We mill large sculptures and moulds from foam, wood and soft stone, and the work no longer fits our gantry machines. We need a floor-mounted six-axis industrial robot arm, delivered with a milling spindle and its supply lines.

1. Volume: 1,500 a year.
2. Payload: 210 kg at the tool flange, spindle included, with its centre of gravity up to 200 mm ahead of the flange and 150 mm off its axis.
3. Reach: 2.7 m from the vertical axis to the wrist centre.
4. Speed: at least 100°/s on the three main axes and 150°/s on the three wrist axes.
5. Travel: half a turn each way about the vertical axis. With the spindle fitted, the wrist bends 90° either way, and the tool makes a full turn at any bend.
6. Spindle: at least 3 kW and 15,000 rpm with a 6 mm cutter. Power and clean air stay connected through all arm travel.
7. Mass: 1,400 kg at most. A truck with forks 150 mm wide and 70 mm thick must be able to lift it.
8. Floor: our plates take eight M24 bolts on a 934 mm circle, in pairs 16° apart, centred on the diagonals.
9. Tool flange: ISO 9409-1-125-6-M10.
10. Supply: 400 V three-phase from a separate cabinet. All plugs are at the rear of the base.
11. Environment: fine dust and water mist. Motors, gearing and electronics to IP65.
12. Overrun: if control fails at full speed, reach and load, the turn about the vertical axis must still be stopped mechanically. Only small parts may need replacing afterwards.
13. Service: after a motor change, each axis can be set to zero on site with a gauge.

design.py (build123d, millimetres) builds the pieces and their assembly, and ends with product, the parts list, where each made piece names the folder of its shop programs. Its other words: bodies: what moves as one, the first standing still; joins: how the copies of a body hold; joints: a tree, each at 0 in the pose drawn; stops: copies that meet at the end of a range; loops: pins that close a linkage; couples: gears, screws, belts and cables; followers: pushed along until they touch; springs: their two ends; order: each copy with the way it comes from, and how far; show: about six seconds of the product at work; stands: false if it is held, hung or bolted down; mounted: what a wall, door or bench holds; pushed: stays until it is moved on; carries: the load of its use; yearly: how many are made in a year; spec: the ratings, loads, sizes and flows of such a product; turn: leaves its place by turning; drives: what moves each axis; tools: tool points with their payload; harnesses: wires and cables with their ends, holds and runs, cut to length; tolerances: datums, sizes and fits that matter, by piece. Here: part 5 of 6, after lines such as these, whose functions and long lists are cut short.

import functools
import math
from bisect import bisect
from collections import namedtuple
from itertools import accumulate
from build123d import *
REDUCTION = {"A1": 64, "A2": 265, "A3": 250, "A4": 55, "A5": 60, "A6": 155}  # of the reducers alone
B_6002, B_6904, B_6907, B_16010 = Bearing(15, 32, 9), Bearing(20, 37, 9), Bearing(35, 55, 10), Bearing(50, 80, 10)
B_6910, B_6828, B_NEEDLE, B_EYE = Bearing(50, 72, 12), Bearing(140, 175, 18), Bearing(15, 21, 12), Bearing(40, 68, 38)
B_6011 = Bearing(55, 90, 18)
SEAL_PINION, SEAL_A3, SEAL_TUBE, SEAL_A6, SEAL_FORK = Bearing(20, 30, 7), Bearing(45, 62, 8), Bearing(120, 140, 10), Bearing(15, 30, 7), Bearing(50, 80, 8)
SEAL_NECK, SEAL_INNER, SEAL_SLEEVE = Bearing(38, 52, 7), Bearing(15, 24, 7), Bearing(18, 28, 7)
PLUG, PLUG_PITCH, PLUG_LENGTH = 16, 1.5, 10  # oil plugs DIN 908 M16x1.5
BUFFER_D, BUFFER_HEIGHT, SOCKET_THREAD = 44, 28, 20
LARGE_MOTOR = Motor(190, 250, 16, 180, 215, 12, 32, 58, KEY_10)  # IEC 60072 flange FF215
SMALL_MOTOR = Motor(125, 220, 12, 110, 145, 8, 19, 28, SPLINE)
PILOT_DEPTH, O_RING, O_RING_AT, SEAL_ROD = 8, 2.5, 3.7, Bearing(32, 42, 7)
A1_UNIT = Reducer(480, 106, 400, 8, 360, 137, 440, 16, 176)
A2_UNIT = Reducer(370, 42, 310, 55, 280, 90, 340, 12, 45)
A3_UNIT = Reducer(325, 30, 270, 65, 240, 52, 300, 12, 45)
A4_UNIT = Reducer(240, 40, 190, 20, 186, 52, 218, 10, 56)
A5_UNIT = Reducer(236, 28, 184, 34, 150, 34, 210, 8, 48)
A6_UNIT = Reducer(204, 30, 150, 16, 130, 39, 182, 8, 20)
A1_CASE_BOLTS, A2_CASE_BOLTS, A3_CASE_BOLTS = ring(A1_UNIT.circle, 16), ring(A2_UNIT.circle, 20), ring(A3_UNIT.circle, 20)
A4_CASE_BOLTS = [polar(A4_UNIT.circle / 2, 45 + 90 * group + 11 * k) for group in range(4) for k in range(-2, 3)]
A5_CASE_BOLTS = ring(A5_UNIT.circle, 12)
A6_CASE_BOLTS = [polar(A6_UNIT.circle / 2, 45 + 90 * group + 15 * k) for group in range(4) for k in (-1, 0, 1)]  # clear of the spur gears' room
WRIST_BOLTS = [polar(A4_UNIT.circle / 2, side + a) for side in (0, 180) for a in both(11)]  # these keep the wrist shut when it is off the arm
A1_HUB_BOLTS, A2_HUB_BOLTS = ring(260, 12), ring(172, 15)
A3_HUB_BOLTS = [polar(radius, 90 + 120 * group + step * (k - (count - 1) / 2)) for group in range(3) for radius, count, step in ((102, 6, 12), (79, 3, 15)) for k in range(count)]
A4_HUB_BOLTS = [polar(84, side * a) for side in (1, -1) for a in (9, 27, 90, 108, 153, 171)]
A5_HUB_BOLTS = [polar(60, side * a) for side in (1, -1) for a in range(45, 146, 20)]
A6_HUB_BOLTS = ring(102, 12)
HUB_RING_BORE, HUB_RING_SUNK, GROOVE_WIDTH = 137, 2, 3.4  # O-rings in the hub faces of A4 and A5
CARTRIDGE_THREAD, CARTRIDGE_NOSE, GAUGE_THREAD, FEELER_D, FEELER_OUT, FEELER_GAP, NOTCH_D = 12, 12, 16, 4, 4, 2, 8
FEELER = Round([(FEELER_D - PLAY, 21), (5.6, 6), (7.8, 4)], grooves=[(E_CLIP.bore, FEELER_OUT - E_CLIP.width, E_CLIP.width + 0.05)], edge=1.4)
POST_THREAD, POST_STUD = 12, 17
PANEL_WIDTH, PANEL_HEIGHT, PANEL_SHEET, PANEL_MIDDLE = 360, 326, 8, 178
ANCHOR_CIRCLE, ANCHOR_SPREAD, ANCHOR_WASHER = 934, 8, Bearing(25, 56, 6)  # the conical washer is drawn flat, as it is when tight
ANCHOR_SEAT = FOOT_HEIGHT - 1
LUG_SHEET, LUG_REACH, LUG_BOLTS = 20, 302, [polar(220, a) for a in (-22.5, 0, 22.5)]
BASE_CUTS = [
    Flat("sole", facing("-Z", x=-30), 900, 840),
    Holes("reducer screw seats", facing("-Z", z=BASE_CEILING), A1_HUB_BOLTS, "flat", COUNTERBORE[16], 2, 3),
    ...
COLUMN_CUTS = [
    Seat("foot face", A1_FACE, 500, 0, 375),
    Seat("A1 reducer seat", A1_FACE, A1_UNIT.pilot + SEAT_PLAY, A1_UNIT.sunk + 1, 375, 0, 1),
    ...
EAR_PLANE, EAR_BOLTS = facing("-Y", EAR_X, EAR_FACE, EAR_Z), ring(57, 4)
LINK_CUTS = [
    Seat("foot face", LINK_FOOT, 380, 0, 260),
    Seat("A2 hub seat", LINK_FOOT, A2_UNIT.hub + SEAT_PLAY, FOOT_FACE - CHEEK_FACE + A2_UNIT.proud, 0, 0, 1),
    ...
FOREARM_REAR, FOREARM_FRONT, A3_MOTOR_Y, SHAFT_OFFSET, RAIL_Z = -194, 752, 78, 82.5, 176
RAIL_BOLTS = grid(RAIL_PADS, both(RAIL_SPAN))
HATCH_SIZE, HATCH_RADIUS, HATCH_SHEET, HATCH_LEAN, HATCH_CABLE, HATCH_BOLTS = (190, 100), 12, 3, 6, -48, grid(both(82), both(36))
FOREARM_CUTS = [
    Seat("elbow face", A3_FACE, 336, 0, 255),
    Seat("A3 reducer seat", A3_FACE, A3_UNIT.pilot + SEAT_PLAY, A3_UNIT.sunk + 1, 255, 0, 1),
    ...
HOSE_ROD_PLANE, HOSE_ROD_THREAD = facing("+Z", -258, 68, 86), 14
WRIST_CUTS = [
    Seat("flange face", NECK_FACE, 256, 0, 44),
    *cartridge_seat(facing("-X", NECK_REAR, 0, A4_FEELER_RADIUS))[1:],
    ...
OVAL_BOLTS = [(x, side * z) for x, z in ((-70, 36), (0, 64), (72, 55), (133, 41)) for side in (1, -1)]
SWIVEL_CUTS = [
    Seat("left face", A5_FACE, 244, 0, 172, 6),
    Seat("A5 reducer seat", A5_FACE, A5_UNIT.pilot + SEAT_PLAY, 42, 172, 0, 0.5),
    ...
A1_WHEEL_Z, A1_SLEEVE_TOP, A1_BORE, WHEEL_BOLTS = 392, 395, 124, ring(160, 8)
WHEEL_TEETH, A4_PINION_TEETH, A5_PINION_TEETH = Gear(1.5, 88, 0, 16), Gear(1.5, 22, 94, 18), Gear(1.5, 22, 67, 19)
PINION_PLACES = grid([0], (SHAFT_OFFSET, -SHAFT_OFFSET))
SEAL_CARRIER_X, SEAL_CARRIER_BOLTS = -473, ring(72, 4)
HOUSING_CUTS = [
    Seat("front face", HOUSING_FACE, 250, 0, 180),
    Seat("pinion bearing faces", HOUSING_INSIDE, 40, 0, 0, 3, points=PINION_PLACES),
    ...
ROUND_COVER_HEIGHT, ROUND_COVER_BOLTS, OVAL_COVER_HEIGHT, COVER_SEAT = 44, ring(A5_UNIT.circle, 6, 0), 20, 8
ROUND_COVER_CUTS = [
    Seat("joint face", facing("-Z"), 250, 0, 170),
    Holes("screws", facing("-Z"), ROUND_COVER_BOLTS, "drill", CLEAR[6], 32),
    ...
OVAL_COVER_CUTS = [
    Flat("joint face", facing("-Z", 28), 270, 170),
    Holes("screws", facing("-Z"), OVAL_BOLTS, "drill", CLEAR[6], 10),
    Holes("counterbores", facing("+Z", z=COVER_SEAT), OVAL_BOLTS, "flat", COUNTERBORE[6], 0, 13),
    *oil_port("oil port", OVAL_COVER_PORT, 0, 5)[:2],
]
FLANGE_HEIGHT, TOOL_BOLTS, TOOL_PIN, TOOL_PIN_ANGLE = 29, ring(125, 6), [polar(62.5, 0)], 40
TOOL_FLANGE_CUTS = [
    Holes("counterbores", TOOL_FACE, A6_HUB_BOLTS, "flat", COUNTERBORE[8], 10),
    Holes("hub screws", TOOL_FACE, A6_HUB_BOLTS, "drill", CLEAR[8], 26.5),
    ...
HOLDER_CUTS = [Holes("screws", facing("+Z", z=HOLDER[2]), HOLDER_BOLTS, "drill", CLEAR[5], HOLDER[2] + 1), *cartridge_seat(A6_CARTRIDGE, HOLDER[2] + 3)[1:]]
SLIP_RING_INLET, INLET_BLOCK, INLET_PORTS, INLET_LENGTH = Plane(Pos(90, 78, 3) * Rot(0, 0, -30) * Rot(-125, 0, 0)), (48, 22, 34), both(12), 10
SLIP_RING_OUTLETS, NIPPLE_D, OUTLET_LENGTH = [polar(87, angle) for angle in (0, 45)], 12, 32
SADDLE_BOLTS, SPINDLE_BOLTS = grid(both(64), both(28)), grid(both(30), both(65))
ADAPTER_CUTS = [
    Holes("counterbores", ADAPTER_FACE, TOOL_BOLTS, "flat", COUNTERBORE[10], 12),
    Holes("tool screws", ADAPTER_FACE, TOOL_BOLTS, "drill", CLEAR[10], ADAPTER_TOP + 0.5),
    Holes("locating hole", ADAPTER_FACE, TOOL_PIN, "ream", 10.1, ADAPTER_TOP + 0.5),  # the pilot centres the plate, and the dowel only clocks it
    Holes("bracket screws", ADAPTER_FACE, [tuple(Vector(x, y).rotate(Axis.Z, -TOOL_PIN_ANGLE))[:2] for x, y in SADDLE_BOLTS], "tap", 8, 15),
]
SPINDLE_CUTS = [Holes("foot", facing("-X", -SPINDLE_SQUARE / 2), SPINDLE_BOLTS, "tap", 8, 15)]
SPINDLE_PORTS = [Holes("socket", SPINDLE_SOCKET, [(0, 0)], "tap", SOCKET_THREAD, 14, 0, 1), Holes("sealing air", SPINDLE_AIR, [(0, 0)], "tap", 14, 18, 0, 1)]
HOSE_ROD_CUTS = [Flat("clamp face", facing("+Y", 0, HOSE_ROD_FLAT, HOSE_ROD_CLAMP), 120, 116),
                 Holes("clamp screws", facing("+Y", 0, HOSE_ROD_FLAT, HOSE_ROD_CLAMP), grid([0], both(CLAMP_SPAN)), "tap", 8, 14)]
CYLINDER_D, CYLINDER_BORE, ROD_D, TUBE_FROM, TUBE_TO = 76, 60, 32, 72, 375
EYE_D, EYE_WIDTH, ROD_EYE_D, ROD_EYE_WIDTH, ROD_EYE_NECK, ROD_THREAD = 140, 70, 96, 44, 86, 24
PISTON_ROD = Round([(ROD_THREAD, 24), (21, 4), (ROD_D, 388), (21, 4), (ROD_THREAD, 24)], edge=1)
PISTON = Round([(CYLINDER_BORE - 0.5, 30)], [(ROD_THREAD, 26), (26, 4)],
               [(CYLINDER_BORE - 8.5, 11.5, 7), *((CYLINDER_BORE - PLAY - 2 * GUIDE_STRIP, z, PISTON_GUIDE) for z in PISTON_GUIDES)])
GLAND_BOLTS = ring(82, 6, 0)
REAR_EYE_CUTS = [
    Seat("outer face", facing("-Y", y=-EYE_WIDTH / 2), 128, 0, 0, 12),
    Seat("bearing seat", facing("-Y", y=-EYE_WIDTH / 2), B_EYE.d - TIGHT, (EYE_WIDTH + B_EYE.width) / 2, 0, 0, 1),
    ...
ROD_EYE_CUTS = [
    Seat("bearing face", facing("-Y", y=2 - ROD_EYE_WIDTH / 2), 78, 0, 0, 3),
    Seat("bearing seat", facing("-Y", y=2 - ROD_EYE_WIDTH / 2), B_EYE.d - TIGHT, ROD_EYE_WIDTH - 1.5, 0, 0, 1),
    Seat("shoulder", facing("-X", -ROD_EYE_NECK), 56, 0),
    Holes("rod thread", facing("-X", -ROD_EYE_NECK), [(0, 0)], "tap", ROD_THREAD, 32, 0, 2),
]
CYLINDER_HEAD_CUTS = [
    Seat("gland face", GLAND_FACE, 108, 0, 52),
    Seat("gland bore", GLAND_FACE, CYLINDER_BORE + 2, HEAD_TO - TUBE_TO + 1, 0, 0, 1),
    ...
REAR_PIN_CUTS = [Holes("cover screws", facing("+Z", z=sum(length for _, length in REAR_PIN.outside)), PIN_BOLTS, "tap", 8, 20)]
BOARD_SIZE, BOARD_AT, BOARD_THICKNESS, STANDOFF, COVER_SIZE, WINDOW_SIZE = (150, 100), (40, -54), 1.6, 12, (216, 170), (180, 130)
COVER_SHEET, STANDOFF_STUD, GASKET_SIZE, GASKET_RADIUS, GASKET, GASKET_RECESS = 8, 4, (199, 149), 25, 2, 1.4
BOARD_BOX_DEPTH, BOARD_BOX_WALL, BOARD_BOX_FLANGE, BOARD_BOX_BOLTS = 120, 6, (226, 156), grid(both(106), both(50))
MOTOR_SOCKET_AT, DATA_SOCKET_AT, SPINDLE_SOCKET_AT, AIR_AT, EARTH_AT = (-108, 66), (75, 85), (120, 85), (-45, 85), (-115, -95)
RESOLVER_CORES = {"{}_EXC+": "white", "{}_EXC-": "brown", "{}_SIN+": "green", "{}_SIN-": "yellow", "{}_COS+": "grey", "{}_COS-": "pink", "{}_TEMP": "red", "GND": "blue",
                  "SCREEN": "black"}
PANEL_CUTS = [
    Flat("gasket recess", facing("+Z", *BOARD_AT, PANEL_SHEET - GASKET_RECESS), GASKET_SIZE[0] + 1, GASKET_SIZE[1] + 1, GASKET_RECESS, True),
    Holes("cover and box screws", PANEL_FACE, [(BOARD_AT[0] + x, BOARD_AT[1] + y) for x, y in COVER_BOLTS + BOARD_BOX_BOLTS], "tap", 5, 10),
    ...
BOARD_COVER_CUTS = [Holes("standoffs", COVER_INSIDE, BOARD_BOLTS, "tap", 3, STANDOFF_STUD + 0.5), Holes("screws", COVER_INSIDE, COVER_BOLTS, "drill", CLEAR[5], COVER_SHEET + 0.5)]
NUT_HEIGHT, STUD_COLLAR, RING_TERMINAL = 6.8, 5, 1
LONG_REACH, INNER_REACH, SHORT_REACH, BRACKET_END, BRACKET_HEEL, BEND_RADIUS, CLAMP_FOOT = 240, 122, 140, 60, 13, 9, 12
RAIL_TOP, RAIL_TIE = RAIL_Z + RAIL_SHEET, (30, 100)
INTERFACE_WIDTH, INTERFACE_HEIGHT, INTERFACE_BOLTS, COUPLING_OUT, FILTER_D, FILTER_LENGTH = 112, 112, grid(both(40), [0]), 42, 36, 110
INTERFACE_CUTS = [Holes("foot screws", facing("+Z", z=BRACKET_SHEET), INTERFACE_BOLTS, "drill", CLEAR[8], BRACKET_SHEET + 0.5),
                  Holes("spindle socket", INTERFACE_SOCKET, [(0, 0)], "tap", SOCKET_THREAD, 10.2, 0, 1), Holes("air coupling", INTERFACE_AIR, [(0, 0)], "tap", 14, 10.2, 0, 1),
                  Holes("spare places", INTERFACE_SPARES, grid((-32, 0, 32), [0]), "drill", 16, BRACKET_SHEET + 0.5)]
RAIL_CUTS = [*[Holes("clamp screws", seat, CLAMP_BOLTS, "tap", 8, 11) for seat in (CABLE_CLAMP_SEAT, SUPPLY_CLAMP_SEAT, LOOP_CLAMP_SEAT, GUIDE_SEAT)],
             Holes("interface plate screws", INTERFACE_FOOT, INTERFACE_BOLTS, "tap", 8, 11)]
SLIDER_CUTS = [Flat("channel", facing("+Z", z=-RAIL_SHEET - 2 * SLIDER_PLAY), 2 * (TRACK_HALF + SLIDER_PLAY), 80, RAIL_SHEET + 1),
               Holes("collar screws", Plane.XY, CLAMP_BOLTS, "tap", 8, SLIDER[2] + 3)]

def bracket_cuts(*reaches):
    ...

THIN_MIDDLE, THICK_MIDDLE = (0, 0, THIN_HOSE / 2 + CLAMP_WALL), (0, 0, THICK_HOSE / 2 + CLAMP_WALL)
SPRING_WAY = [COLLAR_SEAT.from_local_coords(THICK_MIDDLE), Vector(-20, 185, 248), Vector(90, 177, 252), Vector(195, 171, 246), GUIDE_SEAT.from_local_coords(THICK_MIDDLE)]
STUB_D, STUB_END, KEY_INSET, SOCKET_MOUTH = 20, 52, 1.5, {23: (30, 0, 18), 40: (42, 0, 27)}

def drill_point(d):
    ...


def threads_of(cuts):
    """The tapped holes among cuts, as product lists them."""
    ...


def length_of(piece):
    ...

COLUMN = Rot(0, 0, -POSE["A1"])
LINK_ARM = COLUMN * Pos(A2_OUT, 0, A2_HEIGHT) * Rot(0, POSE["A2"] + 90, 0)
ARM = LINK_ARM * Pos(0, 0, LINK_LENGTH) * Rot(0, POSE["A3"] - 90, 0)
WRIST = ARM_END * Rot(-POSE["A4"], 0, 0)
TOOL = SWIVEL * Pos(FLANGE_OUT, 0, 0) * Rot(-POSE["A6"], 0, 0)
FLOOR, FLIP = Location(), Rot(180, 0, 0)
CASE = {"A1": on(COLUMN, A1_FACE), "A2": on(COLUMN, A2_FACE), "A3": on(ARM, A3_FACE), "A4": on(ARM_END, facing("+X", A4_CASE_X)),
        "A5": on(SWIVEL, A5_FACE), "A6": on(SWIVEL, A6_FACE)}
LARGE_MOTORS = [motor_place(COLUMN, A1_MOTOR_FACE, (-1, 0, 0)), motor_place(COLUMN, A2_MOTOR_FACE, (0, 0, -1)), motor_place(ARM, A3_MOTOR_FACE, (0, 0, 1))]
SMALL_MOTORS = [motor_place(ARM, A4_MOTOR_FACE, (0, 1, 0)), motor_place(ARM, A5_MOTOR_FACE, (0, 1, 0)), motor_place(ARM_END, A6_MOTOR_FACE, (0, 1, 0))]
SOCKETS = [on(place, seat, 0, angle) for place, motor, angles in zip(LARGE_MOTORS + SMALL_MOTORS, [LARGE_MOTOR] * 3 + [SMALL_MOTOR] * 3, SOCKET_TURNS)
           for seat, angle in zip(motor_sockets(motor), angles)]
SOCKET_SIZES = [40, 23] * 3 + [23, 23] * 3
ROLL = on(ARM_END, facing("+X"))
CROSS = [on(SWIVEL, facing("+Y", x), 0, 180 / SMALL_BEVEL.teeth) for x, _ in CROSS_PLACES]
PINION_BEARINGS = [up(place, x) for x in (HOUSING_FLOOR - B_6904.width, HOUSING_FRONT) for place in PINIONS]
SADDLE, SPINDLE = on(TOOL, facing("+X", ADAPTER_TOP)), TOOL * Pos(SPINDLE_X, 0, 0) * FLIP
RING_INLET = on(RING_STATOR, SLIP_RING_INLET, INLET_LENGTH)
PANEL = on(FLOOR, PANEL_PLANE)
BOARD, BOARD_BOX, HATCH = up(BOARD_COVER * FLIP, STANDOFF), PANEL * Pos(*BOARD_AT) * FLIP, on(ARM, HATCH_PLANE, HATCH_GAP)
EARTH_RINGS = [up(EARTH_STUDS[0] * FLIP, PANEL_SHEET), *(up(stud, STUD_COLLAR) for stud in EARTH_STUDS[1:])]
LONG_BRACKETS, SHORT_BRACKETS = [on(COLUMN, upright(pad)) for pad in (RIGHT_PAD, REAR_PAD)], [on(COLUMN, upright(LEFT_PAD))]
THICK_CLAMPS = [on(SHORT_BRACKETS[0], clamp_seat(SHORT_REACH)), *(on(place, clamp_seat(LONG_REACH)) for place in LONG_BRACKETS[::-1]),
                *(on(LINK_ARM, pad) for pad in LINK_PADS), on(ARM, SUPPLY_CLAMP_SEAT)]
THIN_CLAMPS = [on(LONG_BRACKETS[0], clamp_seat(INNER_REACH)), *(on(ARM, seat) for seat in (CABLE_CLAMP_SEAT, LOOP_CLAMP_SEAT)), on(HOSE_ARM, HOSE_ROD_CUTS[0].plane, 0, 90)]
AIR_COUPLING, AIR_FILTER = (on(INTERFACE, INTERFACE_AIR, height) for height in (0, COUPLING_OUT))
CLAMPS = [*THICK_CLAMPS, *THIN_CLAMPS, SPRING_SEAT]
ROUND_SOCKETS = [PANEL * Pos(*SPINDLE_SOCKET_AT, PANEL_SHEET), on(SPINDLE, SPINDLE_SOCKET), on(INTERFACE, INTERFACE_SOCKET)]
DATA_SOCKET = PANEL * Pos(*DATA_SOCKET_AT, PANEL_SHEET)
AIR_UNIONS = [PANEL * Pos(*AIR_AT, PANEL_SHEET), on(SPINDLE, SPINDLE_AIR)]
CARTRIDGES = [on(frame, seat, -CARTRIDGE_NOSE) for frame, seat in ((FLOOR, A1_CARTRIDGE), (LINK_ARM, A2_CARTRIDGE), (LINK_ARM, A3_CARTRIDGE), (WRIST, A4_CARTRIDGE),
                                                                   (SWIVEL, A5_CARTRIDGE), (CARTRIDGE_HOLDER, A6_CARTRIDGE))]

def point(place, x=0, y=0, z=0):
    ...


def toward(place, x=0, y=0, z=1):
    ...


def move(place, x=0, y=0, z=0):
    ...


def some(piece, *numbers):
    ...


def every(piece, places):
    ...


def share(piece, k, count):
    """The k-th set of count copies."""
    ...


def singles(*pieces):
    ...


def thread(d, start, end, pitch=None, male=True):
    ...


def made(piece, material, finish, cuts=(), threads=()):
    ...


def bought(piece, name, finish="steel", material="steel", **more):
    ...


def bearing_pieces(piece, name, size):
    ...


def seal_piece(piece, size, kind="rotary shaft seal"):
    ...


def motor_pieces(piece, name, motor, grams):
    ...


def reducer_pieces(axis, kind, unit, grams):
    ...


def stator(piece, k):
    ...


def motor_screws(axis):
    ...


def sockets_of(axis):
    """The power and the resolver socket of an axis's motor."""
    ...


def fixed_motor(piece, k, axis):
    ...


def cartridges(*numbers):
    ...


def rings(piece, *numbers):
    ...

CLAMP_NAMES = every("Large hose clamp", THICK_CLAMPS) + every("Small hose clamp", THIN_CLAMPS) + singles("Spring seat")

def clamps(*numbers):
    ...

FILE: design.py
def geared(follows, drive, ratio, *between):
    return {"follows": follows, "drive": drive, "ratio": ratio, "between": list(between)}


def reduced(follows, axis, output):
    return {**geared(follows, axis, REDUCTION[axis], f"{axis} reducer input-1", f"{axis} reducer {output}-1"), "unit": True}


def put(copies, place=None, travel=0, way=(0, 0, 1)):
    """A step of the order: the copies come in along a way of a place, from the far side if travel is negative."""
    step = {"put": [copies] if isinstance(copies, str) else copies}
    return {**step, "from": toward(place, *(math.copysign(1, travel) * v for v in way)), "travel": abs(travel)} if travel else step


def group(name, *steps):
    return {"group": name, "steps": list(steps)}


def reducer_steps(axis):
    return [put([f"{axis} reducer {part}-1" for part in ("case", "carrier", "input")]), put(f"{axis} O-ring-1", CASE[axis], -80)]


def cartridge_steps(k):
    place = CARTRIDGES[k - 1]
    return [group(f"cartridge {k}", put(f"Zeroing cartridge-{k}"), put(f"Feeler spring-{k}", place, 20), put(f"Feeler-{k}", place, 35),
                  put(f"Feeler clip-{k}", place, -15, ALONG_X)), put(f"@cartridge {k}", place, 60), put(f"Cartridge cap-{k}", place, 15)]


def sprung_in(*copies):
    """Rings and strips that are bent into their grooves."""
    return {"put": list(copies), "in_place": "opened"}


def motor_steps(axis, travel, *on_shaft):
    """A motor is dressed on the bench, set on its pilot and screwed down."""
    piece, k, place = "Main motor" if axis < 4 else "Wrist motor", (axis - 1) % 3 + 1, (LARGE_MOTORS + SMALL_MOTORS)[axis - 1]
    bench = [put([*stator(piece, k), f"{piece} rotor-{k}"]), put(sockets_of(axis), SOCKETS[2 * axis - 1], 30), *on_shaft]
    return [group(f"A{axis} motor", *bench, *([put(f"Motor O-ring-{k}", place, 30)] if axis < 4 else [])), put(f"@A{axis} motor", place, -travel),
            put(motor_screws(axis), place, -280)]


def clamp_steps(*numbers):
    return [step for k in numbers for step in (put(CLAMP_NAMES[k - 1], CLAMPS[k - 1], 30), put(share("Clamp screw", k, 2), CLAMPS[k - 1], 110))]


def bracket_steps(name, k, *clamp_numbers):
    place = (LONG_BRACKETS + SHORT_BRACKETS)[k - 1]
    return [put(name, place, 40), put(share("Bracket screw", k, 2), place, 320), *clamp_steps(*clamp_numbers)]


def cross_shaft_steps(k):
    """Both gears are pressed on at the bench, where the shaft's other end can be backed up."""
    place, (spur_shim, preload_shim, mitre_shim) = CROSS[k - 1], share("Small shim", k, 3)
    return [group(f"sleeve {k}", put(f"Bearing sleeve-{k}"), put(f"Sleeve seal-{k}", place, -30)),
            group(f"cross shaft {k}", put(f"Cross shaft-{k}"), put(rings("Small bearing", 2 * k), place, 30), put(f"@sleeve {k}", place, -90), put(preload_shim, place, -40),
                  put(rings("Small bearing", 2 * k - 1), place, -40), put(spur_shim, place, -30), put(mitre_shim, place, 30), put(some("Small key", 2 * k, 2 * k + 1), place, 40, ALONG_X),
                  put(f"Small mitre gear-{k + 1}", place, 30), put(f"Spur gear-{k}", place, -40), put(f"Circlip-{k + 4}", place, -10)),
            put(f"@cross shaft {k}", place, -130), put(share("Sleeve screw", k, 4), place, -50)]


def pinion_steps(k):
    """Both bearings are pressed on by their inner rings at the bench. The pinion is brought into mesh from the side, and slid into the plate."""
    name = f"A{k + 3} pinion"
    return [group(name, put(f"{name}-1"), put(rings("Pinion bearing", k), ROLL, -80), put(rings("Pinion bearing", k + 2), ROLL, 20)),
            {"put": [f"@{name}"], "path": [move(ROLL, z=-B_6904.width - 0.5), move(ROLL, *PINION_PLACES[k - 1])]}]


def drive_shaft_steps(k):
    """It goes in through its motor's seat, and onto the pinion's spline."""
    return [group(f"drive shaft {k}", put(f"Drive shaft-{k}"), put(f"Coupling-{2 * k - 1}", ROLL, -40), put(f"Coupling-{2 * k}", ROLL, 40)),
            put(f"@drive shaft {k}", ROLL, -960)]


def pressed(host, *copies):
    return [[copy, host, "press"] for copy in copies]


ORANGE, BLACK, ALONG_X = "#f2661b paint", "#1f1f22 paint", (1, 0, 0)
IRON, CAST_ALUMINIUM, ALUMINIUM, TOUGH_STEEL = "ductile iron", "aluminium A356", "aluminium 6061-T6", "alloy steel 42CrMo4"
SHAFT_STEEL, FREE_CUTTING, SHEET_STEEL, TUBE_STEEL = "hardened shaft steel", "free-cutting steel 11SMnPb30", "mild steel S235", "structural steel S355"
BRIGHT_STEEL, ACETAL = "steel C45", "acetal (POM)"
RATED = {"A1": 4900, "A2": 7000, "A3": 4900, "A4": 1600, "A5": 1600, "A6": 800}  # N m at the joint
FEELER_LINKS = [("base", "A1 reducer case"), ("link arm", "Column"), ("link arm", "Forearm"), ("wrist", "A4 reducer case"), ("swivel", "Wrist body"), ("swivel", "Tool flange")]
FEELER_TRAVEL = FEELER_GAP + drill_point(NOTCH_D - FEELER.outside[0][0] + 2 * FEELER.edge)  # to the bottom of its notch
WRIST_RATIO = -WHEEL_TEETH.teeth / A4_PINION_TEETH.teeth
SCREWS_AT_LUG, SCREWS_AT_BOSS = (18, 19), (2, 3, 4)  # A4 case screws that go in early; the wrist is turned aside for their key


# ================================================================ Wiring
def way(frame, *points):
    return [point(frame, *p) for p in points]


def plug(copy, by, place, at, out, **more):
    return {"on": copy, "by": by, "at": point(place, *at), "out": toward(place, *out), **more}


def loose(frame, at, along, **more):
    return {**more, "at": point(frame, *at), "along": toward(frame, *along)}


def large_clamp(k):
    return loose(THICK_CLAMPS[k - 1], THICK_MIDDLE, (0, 1, 0), by=f"Large hose clamp-{k}")


def small_clamp(k):
    return loose(THIN_CLAMPS[k - 1], THIN_MIDDLE, (0, 1, 0), by=f"Small hose clamp-{k}")


def motor_cables(k):
    """The power cable of an axis, with the brake's pair, and its resolver cable, whose ninth core is the screen's drain wire."""
    size, across, amps = POWER_CABLES[k - 1]
    cores = [("U", "black", amps), ("V", "brown", amps), ("PE", "green-yellow", 0), ("BRAKE+", "red 1 mm2", 1.2), ("BRAKE-", "blue 1 mm2", 1.2), ("W", "grey", amps)]
    return [{"kind": f"6x{size} screened robot cable", "d": across, "from": "X30", "to": f"XM{k}",
             "cores": [[net if net == "PE" else f"A{k}_{net}", str(6 * k - 6 + pin), str(pin), colour, load] for pin, (net, colour, load) in enumerate(cores, 1)]},
            {"kind": "9x0.14 screened twisted-pair robot cable", "from": f"X{k}", "to": f"XP{k}",
             "cores": [[net.format(f"A{k}"), str(pin), str(pin), colour, 0.05] for pin, (net, colour) in enumerate(RESOLVER_CORES.items(), 1)]}]


# Core size, diameter and amps at the rated torque, for 90 % efficiency and 1.25 N m/A (main motors) or 0.94 N m/A (wrist motors).
POWER_CABLES = [(4, 13, 17), (6, 15, 23.5), (4, 13, 17.4), (1.5, 9.6, 8.6), (1.5, 9.6, 7.9), (1.5, 9.6, 6.1)]
AXES, INWARD, OUTWARD, THIN, THICK = range(1, 7), (0, 0, -1), (0, 0, 1), "conduit 36", "conduit 53"
LOOP_WAY = [(-105, 420, 0), (-165, 430, -160), (-320, 385, -210), (-435, 310, -95), (-410, 245, 90), (-280, 205, 200)]
FRONT_WAY = [(520, 150, 205), (740, 125, 150)]
CABLE_SET = {
    "name": "Cable set", "after": "Rail screw-1",

    "ends": {
        "X30": plug("Power socket-1", "heavy-duty 40", PANEL, (*MOTOR_SOCKET_AT, PANEL_SHEET - 14), INWARD, row=toward(PANEL, 0, 1, 0), amps=40),
        "X31": plug("Data socket-1", "M17 4", DATA_SOCKET, (0, 0, -12), INWARD),
        **{f"PE{n}": plug(f"Earth stud-{k}", "ring M8", EARTH_RINGS[k - 1], (0, 0, under * RING_TERMINAL), out, row=toward(EARTH_RINGS[k - 1]))
           for n, (k, under, out) in enumerate(((1, 0, (-0.5, -1, 0)), (1, 1, (0.5, -1, 0)), (3, 0, (-1, 0.3, 0)), (3, 1, (-0.3, 1, 0)), (2, 0, (0, -1, 0))), 1)},
        **{f"X{k}": {"board": "Resolver board-1", "ref": f"J{k}", "keyed": "numbered sleeve"} for k in (*AXES, 7)},
        **{f"XM{k}": plug(sockets_of(k)[0], f"M{size} 6", SOCKETS[2 * k - 2], SOCKET_MOUTH[size], ALONG_X, keyed="numbered sleeve") for k, size in zip(AXES, SOCKET_SIZES[::2])},
        **{f"XP{k}": plug(sockets_of(k)[1], "M23 12", SOCKETS[2 * k - 1], SOCKET_MOUTH[23], ALONG_X, keyed="numbered sleeve") for k in AXES},
    },
    "holds": {
        "board": loose(BOARD_BOX, (0, 0, BOARD_BOX_DEPTH - BOARD_BOX_WALL / 2), (0, 0, 1), by="Box grommet-1", after="@panel"),
        "base": loose(FLOOR, (-140, 61, 112), ALONG_X, tie="Tie post-1"),
        "column": loose(COLUMN, (22, 77, 610), (-0.25, 0.8, 0.5), tie="Tie post-3"),
        "A1": loose(COLUMN, (-110, 165, 640), (-1, 0, 0)),
        "A2": loose(COLUMN, (110, 278, 562), ALONG_X),
        "window": loose(COLUMN, (-313, 20, 560), (0, -1, 0), tie="Tie post-4"),
        "shoulder": small_clamp(1),
        "foot": loose(LINK_ARM, (-2, -240, 40), (0, 0, 1), tie="Tie post-6"),
        "elbow": small_clamp(2),
        "arm": loose(ARM, (282, 40, 140), (-0.1, 1, 0)),
        "A3": loose(ARM, (215, 238, 120), (-1, 0.6, 0)),
        "rail": loose(ARM, (*RAIL_TIE, RAIL_Z - 10), (-1, 0, 0), tie="Hose rail-1"),
        "rear": loose(ARM, (-100, 132, 135), (-1, 0.2, -0.6)),
        "hatch": loose(HATCH, (HATCH_CABLE, 0, HATCH_SHEET / 2), INWARD, by="Hatch grommet-1", after="@hatch"),
        "A6": loose(ARM, (315, 50, -41), (1, 0.3, 0)),
    },
    "runs": [
        *([f"X{k}", 160 if k % 2 else 152, "board"] for k in AXES), ["X7", 170, "board"], ["X31", 300, *way(FLOOR, (-300, -70, 205), (-245, -52, 145)), "board"],
        ["PE1", 370, *way(FLOOR, (-400, 140, 135), (-280, 105, 115)), "base"], ["PE2", 385, *way(FLOOR, (-400, 105, 135), (-280, 90, 125)), "base"],
        ["PE3", 215, *way(FLOOR, (-235, 25, 165)), "base"], ["PE4", 210, *way(FLOOR, (-215, 55, 170)), "base"], ["foot", 245, *way(LINK_ARM, (-35, -205, -70)), "PE5"],
        {"via": ["board", 230, "base"], "cover": "ties"}, {"via": ["X30", 295, *way(FLOOR, (-280, 100, 170)), "base"], "cover": "ties"},
        # A turn round the base lets the bundle follow A1 by bending as well as by twisting.
        {"via": ["base", 1400, *way(FLOOR, (0, 105, 85), (150, 122, 60), (270, 65, 55), (280, -40, 55), (190, -115, 70), (85, -110, 100), (32, -50, 170), (24, -12, 260), (24, -8, 360)),
                 *way(COLUMN, (24, 5, 470), (28, 30, 555)), "column"], "cover": "braid"},
        {"via": ["column", 185, "A1", 305, *way(COLUMN, (-250, 120, 560)), "window"], "cover": "ties"},
        ["A1", 262, *way(COLUMN, (-235, 160, 565)), "XM1"], ["A1", 275, *way(COLUMN, (-230, 160, 725)), "XP1"],
        {"via": ["column", 340, *way(COLUMN, (-20, 215, 615), (20, 280, 590)), "A2"], "cover": "ties"}, ["A2", 129, "XM2"], ["A2", 135, "XP2"],
        {"via": ["window", 535, *way(COLUMN, (-312, -125, 545), (-285, -260, 505), (-205, -345, 475)), "shoulder",
                 680, *way(COLUMN, (80, -358, 455), (245, -322, 470), (340, -268, 575)),
                 "foot", 1560, *way(LINK_ARM, (0, -270, 300), (0, -275, 800), (-5, -290, 1057), (6, -315, 1194), (45, -295, 1310), (68, -214, 1415)), "elbow"], "cover": THIN},
        {"via": ["elbow", 135, "arm", 290, *way(ARM, (190, 108, 155)), "rail", 147, "rear"], "cover": "ties"},
        {"via": ["arm", 228, "A3"], "cover": "ties"}, ["A3", 104, "XM3"], ["A3", 130, "XP3"],
        ["rear", 200, "XM4"], ["rear", 255, *way(ARM, (-200, 115, 45)), "XP4"],
        ["rear", 640, *way(ARM, (-150, 255, 85), (-165, 335, -15), (-185, 270, -115), (-185, 140, -112)), "XM5"],
        ["rear", 520, *way(ARM, (-160, 225, 55), (-185, 262, -60), (-215, 150, -138)), "XP5"],
        {"via": ["arm", 370, *way(ARM, (260, 150, 115), (228, 190, 30), (225, 150, -33)), "hatch", 122, *way(ARM, (256, 48, -41)), "A6"], "cover": "ties"},
        ["A6", 121, "XM6"], ["A6", 85, "XP6"],
    ],
    "wires": [["PE", *ends, f"{size} mm2 flex green-yellow"] for *ends, size in (("X30.40", "PE2.1", 6), ("PE1.1", "PE3.1", 6), ("PE4.1", "PE5.1", 4))],
    "cables": [
        *(cable for k in AXES for cable in motor_cables(k)),
        {"kind": "4x0.34 screened twisted-pair cable", "from": "X31", "to": "X7",
         "cores": [["+24V", "1", "1", "red", 0.7], ["GND", "2", "2", "blue", 0.7], ["DATA+", "3", "3", "white", 0.05], ["DATA-", "4", "4", "brown", 0.05]]},
    ],
}


def spindle_lines(power, air):
    return [{"kind": "orange 4x1.5 screened robot cable", "from": power[0], "to": power[1],
             "cores": [["SPINDLE_U", "1", "1", "black", 9], ["SPINDLE_V", "2", "2", "brown", 9], ["PE", "3", "3", "green-yellow", 0], ["SPINDLE_W", "6", "6", "grey", 9]]},
            {"kind": "yellow PU hose", "d": 8, "from": air[0], "to": air[1]}]


HOSE_PACK = {
    "name": "Hose pack", "after": "Large hose clamp-5",
    "ends": {
        "X81": plug("Round socket-1", "M23 6", ROUND_SOCKETS[0], (0, 0, -12), INWARD),
        "X82": plug("Round socket-3", "M23 6", ROUND_SOCKETS[2], (0, 0, 26), OUTWARD),
        "air in": plug("Air union-1", "fitting", AIR_UNIONS[0], (0, 0, -16), INWARD),
        "air filter": plug("Air filter-1", "fitting", AIR_FILTER, (0, 0, FILTER_LENGTH), OUTWARD),
    },
    "holds": {
        "base": loose(FLOOR, (-140, -73, 112), ALONG_X, tie="Tie post-2"),
        "column": loose(COLUMN, (-34, 41, 620), (0, 0.1, 1), tie="Tie post-5"),
        **{f"clamp {k}": large_clamp(k) for k in range(1, 7)},
        "arm": loose(ARM, (432, 130, 135), (-0.1, 1, 0.15)),
    },
    "runs": [
        ["X81", 295, *way(FLOOR, (-298, -116, 205), (-255, -100, 135)), "base"], ["air in", 375, *way(FLOOR, (-315, 30, 205), (-240, -60, 135)), "base"],
        {"via": ["base", 1150, *way(FLOOR, (-30, -65, 60), (100, -55, 32), (190, -20, 35), (185, 50, 50), (90, 65, 80), (0, 42, 130), (-25, 12, 220)),
                 *way(COLUMN, (-25, 10, 470)), "column"], "cover": "braid"},
        {"via": ["column", 700, *way(COLUMN, (-40, 75, 735), (-50, 165, 785), (-60, 300, 750), (-110, 385, 665)), "clamp 1",
                 630, *way(COLUMN, (-400, 340, 590), (-520, 170, 520)), "clamp 2", 700, *way(COLUMN, (-485, -235, 485), (-325, -415, 478)), "clamp 3",
                 720, *way(COLUMN, (90, -475, 490), (240, -452, 565), (330, -438, 700)), "clamp 4", 687, "clamp 5",
                 910, *way(LINK_ARM, (8, -430, 1130), (55, -415, 1304), (125, -345, 1445), (175, -230, 1540)), "clamp 6"], "cover": THICK},
        {"via": ["clamp 6", 233, "arm"], "cover": "ties"},
        ["arm", 370, *way(ARM, (385, 245, 175), (280, 292, 225)), "X82"], ["arm", 400, *way(ARM, (410, 275, 175), (330, 350, 220)), "air filter"],
    ],
    "cables": spindle_lines(("X81", "X82"), ("air in", "air filter")),
}
TOOL_HOSE = {
    "name": "Tool hose", "after": "Large hose clamp-5",
    "ends": {
        "X83": plug("Round socket-3", "M23 6", ROUND_SOCKETS[2], (0, 0, -12), INWARD),
        "X84": plug("Slip ring stator-1", "M17 6", RING_INLET, (INLET_PORTS[1], 0, 0), OUTWARD),
        "air coupling": plug("Air coupling-1", "fitting", AIR_COUPLING, (0, 0, -16), INWARD),
        "air to ring": plug("Slip ring stator-1", "fitting", RING_INLET, (INLET_PORTS[0], 0, 0), OUTWARD),
    },
    "holds": {"loop": small_clamp(3), "wrist": small_clamp(4)},
    "runs": [
        ["X83", 225, *way(ARM, (-135, 315, 255)), "loop"], ["air coupling", 255, *way(ARM, (-120, 350, 265)), "loop"],
        # The loop beside the elbow stores the 620 mm that A4 winds round the forearm at either end of its travel; the hose slides through both rings and the spring.
        {"via": ["loop", 2340, *way(ARM, *LOOP_WAY, *SPRING_WAY, *FRONT_WAY), "wrist"], "cover": THIN},
        # The bare lines arch over the wrist, with the slack for the whole travel of A5.
        ["wrist", 760, *way(WRIST, (-140, 115, 230), (-120, 150, 400), (10, 165, 400)), "X84"], ["wrist", 800, *way(WRIST, (-145, 110, 230), (-125, 140, 410), (20, 150, 400)), "air to ring"],
    ],
    "cables": spindle_lines(("X83", "X84"), ("air coupling", "air to ring")),
}
SPINDLE_LEADS = {
    "name": "Spindle leads", "after": "Large hose clamp-5",
    "ends": {
        "ring lead": plug("Slip ring rotor-1", "lead", SADDLE, (*SLIP_RING_OUTLETS[1], OUTLET_LENGTH), OUTWARD),
        "X91": plug("Round socket-2", "M23 6", ROUND_SOCKETS[1], (0, 0, 26), OUTWARD),
        "air from ring": plug("Slip ring rotor-1", "fitting", SADDLE, (*SLIP_RING_OUTLETS[0], OUTLET_LENGTH), OUTWARD),
        "air out": plug("Air union-2", "fitting", AIR_UNIONS[1], (0, 0, 18), OUTWARD),
    },
    "runs": [["ring lead", 300, *way(TOOL, (105, 72, 110), (135, 45, 175), (165, 0, 150)), "X91"], ["air from ring", 230, *way(TOOL, (125, 85, 35), (160, 55, 75)), "air out"]],
    "cables": spindle_lines(("ring lead", "X91"), ("air from ring", "air out")),
}

product = {
    "name": "Six-axis industrial robot, 210 kg at 2.7 m, with milling spindle",
    "yearly": 1500,
    "pieces": {
        **made("Base frame", IRON, BLACK, BASE_CUTS),
        **made("Column", IRON, ORANGE, COLUMN_CUTS),
        **made("Link arm", IRON, ORANGE, LINK_CUTS),
        **made("Forearm", CAST_ALUMINIUM, ORANGE, FOREARM_CUTS),
        **made("Gear housing", CAST_ALUMINIUM, ORANGE, HOUSING_CUTS),
        **made("Bearing plate", ALUMINIUM, ORANGE),
        **made("Wrist body", IRON, ORANGE, WRIST_CUTS),
        **made("Swivel housing", CAST_ALUMINIUM, ORANGE, SWIVEL_CUTS),
        **made("Round cover", CAST_ALUMINIUM, ORANGE, ROUND_COVER_CUTS),
        **made("Oval cover", CAST_ALUMINIUM, ORANGE, OVAL_COVER_CUTS),
        **made("Stop lug", "wear steel 450 HB", ORANGE),
        **made("Trailing stop", TOUGH_STEEL, "zinc steel"),
        **made("Crush tube", TUBE_STEEL, "zinc steel"),
        **made("Stop cover", TOUGH_STEEL, BLACK),
        **made("Tube liner", ACETAL, "black plastic"),
        **made("Hose slider", ACETAL, "black plastic", SLIDER_CUTS),
        **made("Seal carrier", ALUMINIUM, "aluminium"),
        **made("Cable tube", TUBE_STEEL, "chrome"),
        **made("A1 wheel", TOUGH_STEEL, "steel"),
        **made("A1 pinion", TOUGH_STEEL, "steel"),
        **made("A4 wheel", TOUGH_STEEL, "steel"),
        **made("A5 wheel", TOUGH_STEEL, "steel"),
        **made("A4 pinion", TOUGH_STEEL, "steel"),
        **made("A5 pinion", TOUGH_STEEL, "steel"),
        **made("Spur gear", TOUGH_STEEL, "steel"),
        **made("Idler gear", TOUGH_STEEL, "steel"),
        **made("Coupling", TOUGH_STEEL, "steel"),
        **made("A6 coupling", TOUGH_STEEL, "steel"),
        **made("A5 tube", TOUGH_STEEL, "steel"),
        **made("A6 shaft", TOUGH_STEEL, "steel"),
        **made("Cross shaft", TOUGH_STEEL, "steel"),
        **made("Bearing sleeve", TOUGH_STEEL, "steel"),
        **made("Idler axle", TOUGH_STEEL, "steel"),
        **made("Tool flange", TOUGH_STEEL, ORANGE, TOOL_FLANGE_CUTS),
        **made("Adapter plate", ALUMINIUM, "aluminium", ADAPTER_CUTS),
        **made("Spindle bracket", ALUMINIUM, "dark grey paint"),
        **made("Hose rod", FREE_CUTTING, "zinc steel", HOSE_ROD_CUTS, [thread(HOSE_ROD_THREAD, 0, 15, 1.5)]),
        **made("Tie post", FREE_CUTTING, "zinc steel", threads=[thread(POST_THREAD, 0, POST_STUD - 3)]),
        **made("Zeroing cartridge", FREE_CUTTING, "zinc steel", threads=[thread(CARTRIDGE_THREAD, 0, 10, 1), thread(GAUGE_THREAD, 18, 26, 1)]),
        **made("Feeler", "stainless steel 420", "stainless steel"),
        **made("Feeler spring", "stainless steel 304", "stainless steel"),
        **made("Cartridge holder", BRIGHT_STEEL, "zinc steel", HOLDER_CUTS),
        **made("Rear eye", "cast steel", BLACK, REAR_EYE_CUTS),
        **made("Cylinder tube", TUBE_STEEL, BLACK),
        **made("Cylinder head", "cast steel", BLACK, CYLINDER_HEAD_CUTS),
        **made("Gland", IRON, BLACK),
        **made("Piston rod", SHAFT_STEEL, "chrome", threads=[thread(ROD_THREAD, z, z + 24, 2) for z in (0, length_of(PISTON_ROD) - 24)]),
        **made("Piston", IRON, "steel", threads=[thread(ROD_THREAD, 0, PISTON.inside[0][1], 2, False)]),
        **made("Rod eye", "cast steel", BLACK, ROD_EYE_CUTS),
        **made("Rear pin", TOUGH_STEEL, "steel", REAR_PIN_CUTS),
        **made("Front pin", TOUGH_STEEL, "blackened steel"),
        **made("Eye cover", ALUMINIUM, "dark grey paint"),
        **made("Connector panel", ALUMINIUM, BLACK, PANEL_CUTS),
        **made("Board cover", SHEET_STEEL, BLACK, BOARD_COVER_CUTS),
        **made("Blanking plate", SHEET_STEEL, "zinc steel"),
        **made("Board box", CAST_ALUMINIUM, "aluminium"),
        **made("Cover gasket", "foam", "black rubber"),
        **made("Hatch cover", SHEET_STEEL, ORANGE),
        **made("Hatch gasket", "rubber NBR", "black rubber"),
        **made("Cable tray", SHEET_STEEL, BLACK),
        **made("Long bracket", SHEET_STEEL, BLACK, bracket_cuts(INNER_REACH, LONG_REACH)),
        **made("Short bracket", SHEET_STEEL, BLACK, bracket_cuts(SHORT_REACH)),
        **made("Hose rail", SHEET_STEEL, "zinc steel", RAIL_CUTS),
        **made("Interface plate", SHEET_STEEL, BLACK, INTERFACE_CUTS),
        **made("Resolver board", "FR4", "green plastic"),
        **motor_pieces("Main motor", "AC servo motor 400 V 6.6 kW 32 N m 25.6 A, 5300 rpm at most, with 24 V brake, resolver and temperature sensor", LARGE_MOTOR, 26000),
        **motor_pieces("Wrist motor", "AC servo motor 400 V 2.8 kW 9 N m 9.6 A, 7000 rpm at most, with splined shaft, 24 V brake, resolver and temperature sensor", SMALL_MOTOR, 11000),
        **reducer_pieces("A1", "hollow", A1_UNIT, 105000),
        **reducer_pieces("A2", "solid", A2_UNIT, 75000),
        **reducer_pieces("A3", "solid", A3_UNIT, 45000),
        **reducer_pieces("A4", "hollow", A4_UNIT, 16000),
        **reducer_pieces("A5", "solid", A5_UNIT, 14000),
        **reducer_pieces("A6", "solid", A6_UNIT, 8000),
        **bearing_pieces("A1 wheel bearing", "ball bearing 61828 C3,", B_6828),
        **bearing_pieces("A1 pinion bearing", "greased ball bearing 6011 2Z,", B_6011),
        **bearing_pieces("A6 shaft bearing", "ball bearing 6002,", B_6002),
        **bearing_pieces("A4 wheel bearing", "ball bearing 61910,", B_6910),
        **bearing_pieces("Pinion bearing", "ball bearing 61904,", B_6904),
        **bearing_pieces("Tube bearing", "angular contact ball bearing 71907,", B_6907),
        **bearing_pieces("Support bearing", "ball bearing 16010,", B_16010),
        **bearing_pieces("Small bearing", "angular contact ball bearing 7002,", B_6002),
        **bearing_pieces("Eye bearing", "sealed roller bearing NNF 5008,", B_EYE),
        **bought("Needle bearing", "drawn cup needle bearing HK1512, 15 x 21 x 12"),
        **bought("Large mitre gear", "stock Zerol mitre gear, module 2.5, 28 teeth, hardened and ground, bored to order"),
        **bought("Small mitre gear", "stock Zerol mitre gear, module 2, 22 teeth, hardened and ground, bored to order"),
        **bought("Large shim", "shim ring DIN 988 35 x 45 x 1"),
        **bought("Small shim", "shim ring DIN 988 15 x 21 x 1"),
        **bought("Wave spring", "bearing preload wave spring for a 55 bore, 5 high when free, 200 N at 3", material="spring steel"),
        **bought("Pinion wave spring", "bearing preload wave spring for a 37 bore, 3 high when free, 70 N at 1.5", material="spring steel"),
        **bought("Drive shaft", "wound carbon-fibre tube 32 x 26, 120 GPa, cut to 910", "black plastic", "carbon fibre", grams=385),
        **bought("Large key", "parallel key DIN6885 A 6 x 6 x 16, steel C45"),
        **bought("Small key", "parallel key DIN6885 A 5 x 5 x 14, steel C45"),
        **bought("Circlip", "shaft circlip DIN 471 15 x 1", "blackened steel", "spring steel", flexible=True),
        **bought("Tube circlip", "shaft circlip DIN 471 35 x 1.5", "blackened steel", "spring steel", flexible=True),
        **bought("Bore circlip", "bore circlip DIN 472 32 x 1.2", "blackened steel", "spring steel", flexible=True),
        "Feeler clip": {"bought": "DIN6799 3.2"},
        "Coupling clip": {"bought": "DIN6799 10"},
        **bought("Cartridge cap", "protective screw cap M16x1", "#f2661b plastic", "HDPE", threads=[thread(GAUGE_THREAD, 0, 12, 1, False)]),
        **bought("Hub O-ring", f"ORING {HUB_RING_BORE}x{O_RING}", "black rubber", "rubber NBR"),
        **seal_piece("Cable tube seal", SEAL_TUBE, "rotary shaft seal with dust lip"),
        **seal_piece("Neck seal", SEAL_NECK, TWO_LIPS := "rotary shaft seal with two opposed lips"),
        **seal_piece("Inner shaft seal", SEAL_INNER, TWO_LIPS),
        **seal_piece("Sleeve seal", SEAL_SLEEVE, TWO_LIPS),
        **seal_piece("A3 input seal", SEAL_A3),
        **seal_piece("Pinion seal", SEAL_PINION),
        **seal_piece("A6 shaft seal", SEAL_A6),
        **seal_piece("Fork seal", SEAL_FORK),
        **bought("Tube O-ring", f"ORING {A1_BORE - 5}x{O_RING}", "black rubber", "rubber NBR"),
        **bought("Box grommet", "split sealing grommet for seven cables, 28 hole", "black rubber", "rubber EPDM"),
        **bought("Hatch grommet", "split sealing grommet 12, 42 hole", "black rubber", "rubber EPDM"),
        **bought("End cap", "rubber-coated gearbox end cap 76 x 8", ORANGE, "rubber NBR"),
        **bought("Motor O-ring", f"ORING {LARGE_MOTOR.pilot - 5}x{O_RING}", "black rubber", "rubber NBR"),
        **bought("Gland O-ring", f"ORING {CYLINDER_BORE - 3}x3", "black rubber", "rubber NBR"),
        **bought("Rod seal", "hydraulic rod seal 32 x 42 x 7, 400 bar", "blue rubber", "rubber NBR"),
        **bought("Piston seal", "hydraulic piston seal for a 60 bore, 400 bar", "blue rubber", "rubber NBR"),
        **bought("Piston O-ring", "ORING 20.5x3", "black rubber", "rubber NBR"),
        **bought("Rod wiper", "hydraulic wiper 32 x 38 x 4", "blue rubber", "rubber NBR"),
        **bought("Rod guide strip", "PTFE-bronze guide strip 15 x 1.5", "brown plastic", "PTFE", flexible=True),
        **bought("Piston guide strip", "PTFE-bronze guide strip 5.6 x 1.5", "brown plastic", "PTFE", flexible=True),
        **bought("Bellows", BELLOWS_NAME := "rubber bellows for a 32 rod, 60 to 330 long, with two 44 cuffs and their worm-drive clips", "black rubber", "rubber CR"),
        **bought("Bellows clip", BELLOWS_NAME, "stainless steel", "stainless steel 304"),
        **bought("Large bonded seal", "bonded seal M18, steel and NBR", "zinc steel"),
        **bought("Small bonded seal", "bonded seal M10, steel and NBR", "zinc steel"),
        **bought("Bursting disc", "screw-in bursting disc, 250 bar, M10x1 taper", "stainless steel", grams=50, threads=[thread(10, 0, -9, 1)]),
        **bought("Breather", "breather filter M10x1 with cap", "yellow plastic", "brass", grams=50, threads=[thread(10, 0, -8, 1)]),
        **bought("Accumulator", "diaphragm accumulator 0.95 l, 250 bar, nitrogen, M18x1.5", "black paint", grams=3200, threads=[thread(18, 0, -12, 1.5)]),
        **bought("Pressure gauge", "pressure gauge 63, 0 to 250 bar, M10x1 at the back", "stainless steel", grams=200, threads=[thread(10, 0, -8, 1)]),
        **bought("Filling valve", "hydraulic test coupling M10x1 with cap", "yellow plastic", grams=60, threads=[thread(10, 0, -8, 1)]),
        **bought("Gallery plug", "screw plug DIN906 M10x1", threads=[thread(10, 0, -9, 1)]),
        **bought("Oil plug", "magnetic screw plug DIN908 M16x1.5 with seal", "zinc steel", threads=[thread(PLUG, 0, -PLUG_LENGTH, PLUG_PITCH)]),
        **bought("Stop buffer", "polyurethane stop buffer 44 x 28, stud M10", "white plastic", "TPU", grams=80, threads=[thread(10, 0, -15)]),
        **bought("Wrist buffer", "polyurethane stop buffer 20 x 5, stud M6", "black plastic", "TPU", grams=6, threads=[thread(6, 0, -6)]),
        **bought("Stop pad", "polyurethane push-in buffer 35 x 5, for a tube of 27 bore", "white plastic", "TPU"),
        **bought("Large motor socket", "M40 angled rotatable receptacle, 70 A, M20x1", "nickel", "zinc", grams=250, threads=[thread(SOCKET_THREAD, 0, -7, 1)]),
        **bought("Motor socket", "M23 angled rotatable receptacle, M20x1", "dark grey paint", "zinc", grams=90, threads=[thread(SOCKET_THREAD, 0, -7, 1)]),
        **bought("Round socket", "M23 panel feed-through, M20x1", "nickel", "brass", grams=80, threads=[thread(SOCKET_THREAD, 0, -12, 1)]),
        **bought("Power socket", "heavy-duty modular bulkhead socket 24 B, 40 contacts, 690 V 40 A", "grey paint", "aluminium", grams=480),
        **bought("Data socket", "M17 panel feed-through, M14x1", "nickel", "brass", grams=40, threads=[thread(14, 0, -12, 1)]),
        **bought("Air union", "push-in bulkhead union for 8 mm hose, M14x1", "nickel", "brass", threads=[thread(14, 0, -16, 1)]),
        **bought("Air coupling", "bulkhead coupling with shut-off sleeve for 8 mm hose, M14x1", "nickel", "brass", threads=[thread(14, 0, -16, 1), thread(14, COUPLING_OUT, COUPLING_OUT - 14, 1, False)]),
        **bought("Air filter", "in-line compressed-air filter 5 um, 10 bar, M14x1, push-in port for 8 mm hose", "yellow plastic", "PA6-GF30", grams=70, threads=[thread(14, 0, -12, 1)]),
        **bought("Earth stud", "earthing stud M8", "brass", "brass", threads=[thread(8, 0, -18), thread(8, STUD_COLLAR, 18)]),
        "Earth nut": {"bought": "ISO4032 M8"},
        **bought("Standoff", "male-female hexagon standoff M3 x 12 + 4", "brass", "brass", threads=[thread(3, 0, -STANDOFF_STUD), thread(3, STANDOFF, STANDOFF - 7, male=False)]),
        **bought("Large hose clamp", "hinged system clamp for 70 corrugated hose", "black plastic", "PA6-GF30"),
        **bought("Small hose clamp", "hinged system clamp for 48 corrugated hose", "black plastic", "PA6-GF30"),
        **bought("Spring seat", "hinged guide ring that a 48 corrugated hose slides through, with spring holder", "black plastic", "PA6-GF30"),
        **bought("Spring collar", "hinged deflection ring that a 48 corrugated hose slides through, with spring holder", "black plastic", "PA6-GF30"),
        **bought("Hose spring", "compression spring 74 x 4, 540 long when free", "stainless steel", "spring steel"),
        **bought("Slip ring stator", SLIP_RING_NAME := "through-bore slip ring with rotary air joint 160 x 204 x 30.8, 4 x 16 A 400 V, one air way 10 bar, IP65", "aluminium", "aluminium", grams=850),
        **bought("Slip ring rotor", SLIP_RING_NAME, "aluminium", "aluminium", grams=550),
        **bought("Spindle housing", SPINDLE_NAME := "milling spindle motor 400 V 4 kW 24000 rpm, ISO 30 holder", "#eceef0 paint", "aluminium", grams=2500, threads=threads_of(SPINDLE_CUTS)),
        **bought("Spindle stator", SPINDLE_NAME, "dark grey paint", grams=8500, threads=threads_of(SPINDLE_PORTS)),
        **bought("Spindle rotor", SPINDLE_NAME, "blackened steel", grams=4000),
        **bought("Cutter", "carbide ball-nose cutter 6 x 100", "steel", "carbide"),
        **bought("Anchor bolt", "hexagon head foundation screw M24, grade 8.8", "zinc steel", threads=[thread(24, 0, -ANCHOR_SEAT - ANCHOR_WASHER.width)]),
        **bought("Anchor washer", "conical spring washer DIN 6796 24, 25 x 56 x 6, zinc flake", "zinc steel", "spring steel"),
        **bought("A1 pinion washer", "extra large washer ISO 7094 M12, 13.5 x 44 x 4"),
        "Eye cover washer": {"bought": "ISO7089 M8"},
        "Housing dowel": {"bought": "ISO2338 8x20"},
        "Tool dowel": {"bought": "ISO2338 10x20"},
        # Blackened and painted screws are of class 12.9 and plated ones of 10.9, all tightened by torque.
        "A3 hub screw": {"bought": "ISO4762 M12x45", "finish": ORANGE},
        **{f"{use} screw": {"bought": f"ISO4762 {size}", "finish": "blackened steel"} for use, size in {
            "A1 case": "M16x70", "A1 hub": "M16x55", "A1 wheel": "M6x30", "A1 pinion": "M12x80", "A2 case": "M12x50", "A2 hub": "M16x60", "A3 case": "M12x45",
            "A4 hub": "M10x45", "A5 case": "M8x40", "A5 hub": "M10x95", "A6 case": "M8x35", "A6 hub": "M8x30", "Gland": "M8x30", "Front pin": "M6x20",
            "Round cover": "M6x40", "Oval cover": "M6x20", "Sleeve": "M4x14", "Seal carrier": "M5x20", "Closing": "M8x120", "Stop lug": "M20x45", "Stop cover": "M12x50"}.items()},
        **{f"{use} screw": {"bought": f"ISO4762 {size}", "finish": "zinc steel"} for use, size in {
            "A4 case": "M10x170", "Main motor": "M12x30", "Elbow motor": "M12x40", "Wrist motor": "M8x30", "Eye cover": "M8x40", "Panel": "M6x14", "Socket": "M4x10",
            "Board cover": "M5x14", "Board box": "M5x12", "Hatch": "M6x16", "Tray": "M6x14", "Slider": "M8x30", "Holder": "M5x25", "Blanking plate": "M4x10",
            "Board": "M3x6", "Tool": "M10x25", "Spindle bracket": "M8x25", "Spindle": "M8x25", "Bracket": "M8x16", "Interface plate": "M8x16", "Rail": "M10x25", "Clamp": "M8x20"}.items()},
    },
    "bodies": {
        "base": ["Base frame-1"],
        "trailing stop": ["Trailing stop-1", *some("Crush tube", 1, 2), *some("Stop pad", 1, 2)],
        "column": [*singles("Column", "A1 reducer case", "A1 O-ring", "A1 wheel bearing outer ring", "A1 pinion bearing outer ring", "Cable tube seal", "A2 reducer case",
                            "A2 O-ring", "Rear pin", "Eye cover", "Eye bearing inner ring", "Short bracket", "Stop lug"), *every("Stop lug screw", LUG_BOLTS),
                   *every("A1 case screw", A1_CASE_BOLTS), *every("A2 case screw", A2_CASE_BOLTS), *fixed_motor("Main motor", 1, 1), *fixed_motor("Main motor", 2, 2),
                   *some("Motor O-ring", 1, 2), *some("Stop buffer", 1, 2), *some("Tie post", 3, 4, 5), *some("Oil plug", 1, 2, 3, 4),
                   *some("Eye cover washer", 1, 2), *some("Eye cover screw", 1, 2), *some("Long bracket", 1, 2), *share("Bracket screw", 1, 6), *clamps(1, 2, 3, 7)],
        "A1 centre gear": [*singles("A1 reducer input", "A1 wheel", "A1 wheel bearing inner ring"), *every("A1 wheel screw", WHEEL_BOLTS)],
        "A1 rotor": singles("Main motor rotor", "A1 pinion", "A1 pinion washer", "A1 pinion screw", "A1 pinion bearing inner ring"),
        "A2 rotor": ["Main motor rotor-2", "A2 reducer input-1"],
        "link arm": [*singles("Link arm", "A2 reducer carrier", "A3 reducer carrier", "Front pin"), *every("A2 hub screw", A2_HUB_BOLTS), *every("A3 hub screw", A3_HUB_BOLTS),
                     *every("Front pin screw", EAR_BOLTS), "Eye bearing inner ring-2", "Tie post-6", "Earth stud-2", "Earth nut-2", *clamps(4, 5), *cartridges(2, 3)],
        "balancer cylinder": [*singles("Cylinder tube", "Rear eye", "Cylinder head", "Gland", "Rod seal", "Rod guide strip", "Rod wiper", "Gland O-ring", "Pressure gauge",
                                       "Filling valve", "Bursting disc", "Gallery plug", "Breather", "Bellows", "Bellows clip", "Eye bearing outer ring"),
                              *every("Gland screw", GLAND_BOLTS), *some("Accumulator", 1, 2), *some("Large bonded seal", 1, 2), *some("Small bonded seal", 1, 2)],
        "balancer rod": [*singles("Piston rod", "Piston", "Piston seal", "Piston O-ring", "Rod eye"), *some("Piston guide strip", 1, 2), "Bellows clip-2", "Eye bearing outer ring-2"],

        "forearm": [*singles("Forearm", "A3 reducer case", "A3 O-ring", "A3 input seal", "Gear housing", "Bearing plate", "A4 wheel bearing outer ring", "A4 reducer case",
                             "A4 O-ring", "Tube bearing outer ring", "Wave spring", "Seal carrier", "A6 shaft seal", "A6 shaft bearing outer ring", "Bore circlip", "Hose rail",
                             "Hose spring", "Hatch cover", "Hatch gasket", "Hatch grommet", "Interface plate", "Air coupling", "Air filter"), "Round socket-3",
                    *every("Interface plate screw", INTERFACE_BOLTS), *every("Hatch screw", HATCH_BOLTS), *every("Seal carrier screw", SEAL_CARRIER_BOLTS),
                    *every("Closing screw", WRIST_BOLTS), *every("A3 case screw", A3_CASE_BOLTS), *every("A4 case screw", A4_CASE_BOLTS), *fixed_motor("Main motor", 3, 3),
                    "Motor O-ring-3", *(copy for k in (1, 2, 3) for copy in fixed_motor("Wrist motor", k, k + 3)), *some("Stop buffer", 3, 4),
                    *some("Oil plug", 5, 6, 7, 10), *some("Housing dowel", 1, 2), *every("Pinion bearing outer ring", PINION_BEARINGS), *some("Pinion seal", 1, 2),
                    *some("Pinion wave spring", 1, 2), *every("Rail screw", RAIL_BOLTS), *clamps(6, 8, 9, 11)],
        "hose slider": [*singles("Hose slider", "Spring collar"), *some("Slider screw", 1, 2)],
        "A3 rotor": ["Main motor rotor-3", "A3 reducer input-1"],
        **{f"A{k + 3} rotor": [f"Wrist motor rotor-{k}", f"Drive shaft-{k}", f"A{k + 3} pinion-1", *share("Coupling", k, 2), *some("Pinion bearing inner ring", k, k + 2)]
           for k in (1, 2)},
        "A4 centre gear": [*singles("A4 reducer input", "A4 wheel", "A4 wheel bearing inner ring"), "Large key-3"],
        "wrist": [*singles("Wrist body", "A4 reducer carrier", "A5 reducer carrier", "End cap", "Support bearing outer ring", "Fork seal", "Neck seal"), "Tube bearing outer ring-2",
                  *every("A4 hub screw", A4_HUB_BOLTS), *every("A5 hub screw", A5_HUB_BOLTS), *some("Hub O-ring", 1, 2), *some("Wrist buffer", 1, 2), *cartridges(4), "Oil plug-11",
                  "Hose rod-1", *clamps(10)],
        "A5 tube": [*singles("A5 tube", "A5 wheel", "Large mitre gear", "Large shim", "Needle bearing", "Tube circlip", "Inner shaft seal"), *some("Tube bearing inner ring", 1, 2),
                    *some("Large key", 1, 2)],
        "A5 input": ["A5 reducer input-1", "Large mitre gear-2", "Large shim-2", "Large key-4"],
        "swivel": [*singles("Swivel housing", "A5 reducer case", "A5 O-ring", "Round cover", "Oval cover", "Support bearing inner ring", "Idler axle", "Circlip",
                            "A6 reducer case", "A6 O-ring", "Cartridge holder", "Slip ring stator"), *every("A5 case screw", A5_CASE_BOLTS), *every("A6 case screw", A6_CASE_BOLTS),
                   *every("Round cover screw", ROUND_COVER_BOLTS), *every("Oval cover screw", OVAL_BOLTS), *some("Bearing sleeve", 1, 2), *some("Sleeve seal", 1, 2), *share("Sleeve screw", 1, 8),
                   *share("Small bearing outer ring", 1, 4), *some("Small bearing inner ring", 5, 6), *some("Small shim", 7, 8), *some("Holder screw", 1, 2),
                   *cartridges(5, 6), *some("Oil plug", 8, 9, 12)],
        "A6 rotor": ["Wrist motor rotor-3", *singles("A6 coupling", "Coupling clip", "A6 shaft", "Small mitre gear", "Small key", "A6 shaft bearing inner ring"),
                     *some("Circlip", 2, 3, 4), *some("Small shim", 9, 10)],
        **{f"cross shaft {k}": [f"Cross shaft-{k}", f"Spur gear-{k}", f"Small mitre gear-{k + 1}", *some("Small key", 2 * k, 2 * k + 1), *share("Small bearing inner ring", k, 2),
                                *share("Small shim", k, 3), f"Circlip-{k + 4}"] for k in (1, 2)},
        "idler": ["Idler gear-1", *some("Small bearing outer ring", 5, 6)],
        "A6 input": ["A6 reducer input-1", "Small mitre gear-4", "Small shim-11", "Small key-6"],
        "flange": [*singles("Tool flange", "A6 reducer carrier", "Tool dowel", "Adapter plate", "Spindle bracket", "Spindle housing", "Spindle stator", "Slip ring rotor"),
                   *every("A6 hub screw", A6_HUB_BOLTS), *every("Tool screw", TOOL_BOLTS), *every("Spindle bracket screw", SADDLE_BOLTS),
                   *every("Spindle screw", SPINDLE_BOLTS), "Round socket-2", "Air union-2"],
        "spindle": singles("Spindle rotor", "Cutter"),
        **{f"feeler {k}": [f"Feeler-{k}", f"Feeler clip-{k}"] for k in AXES},
    },
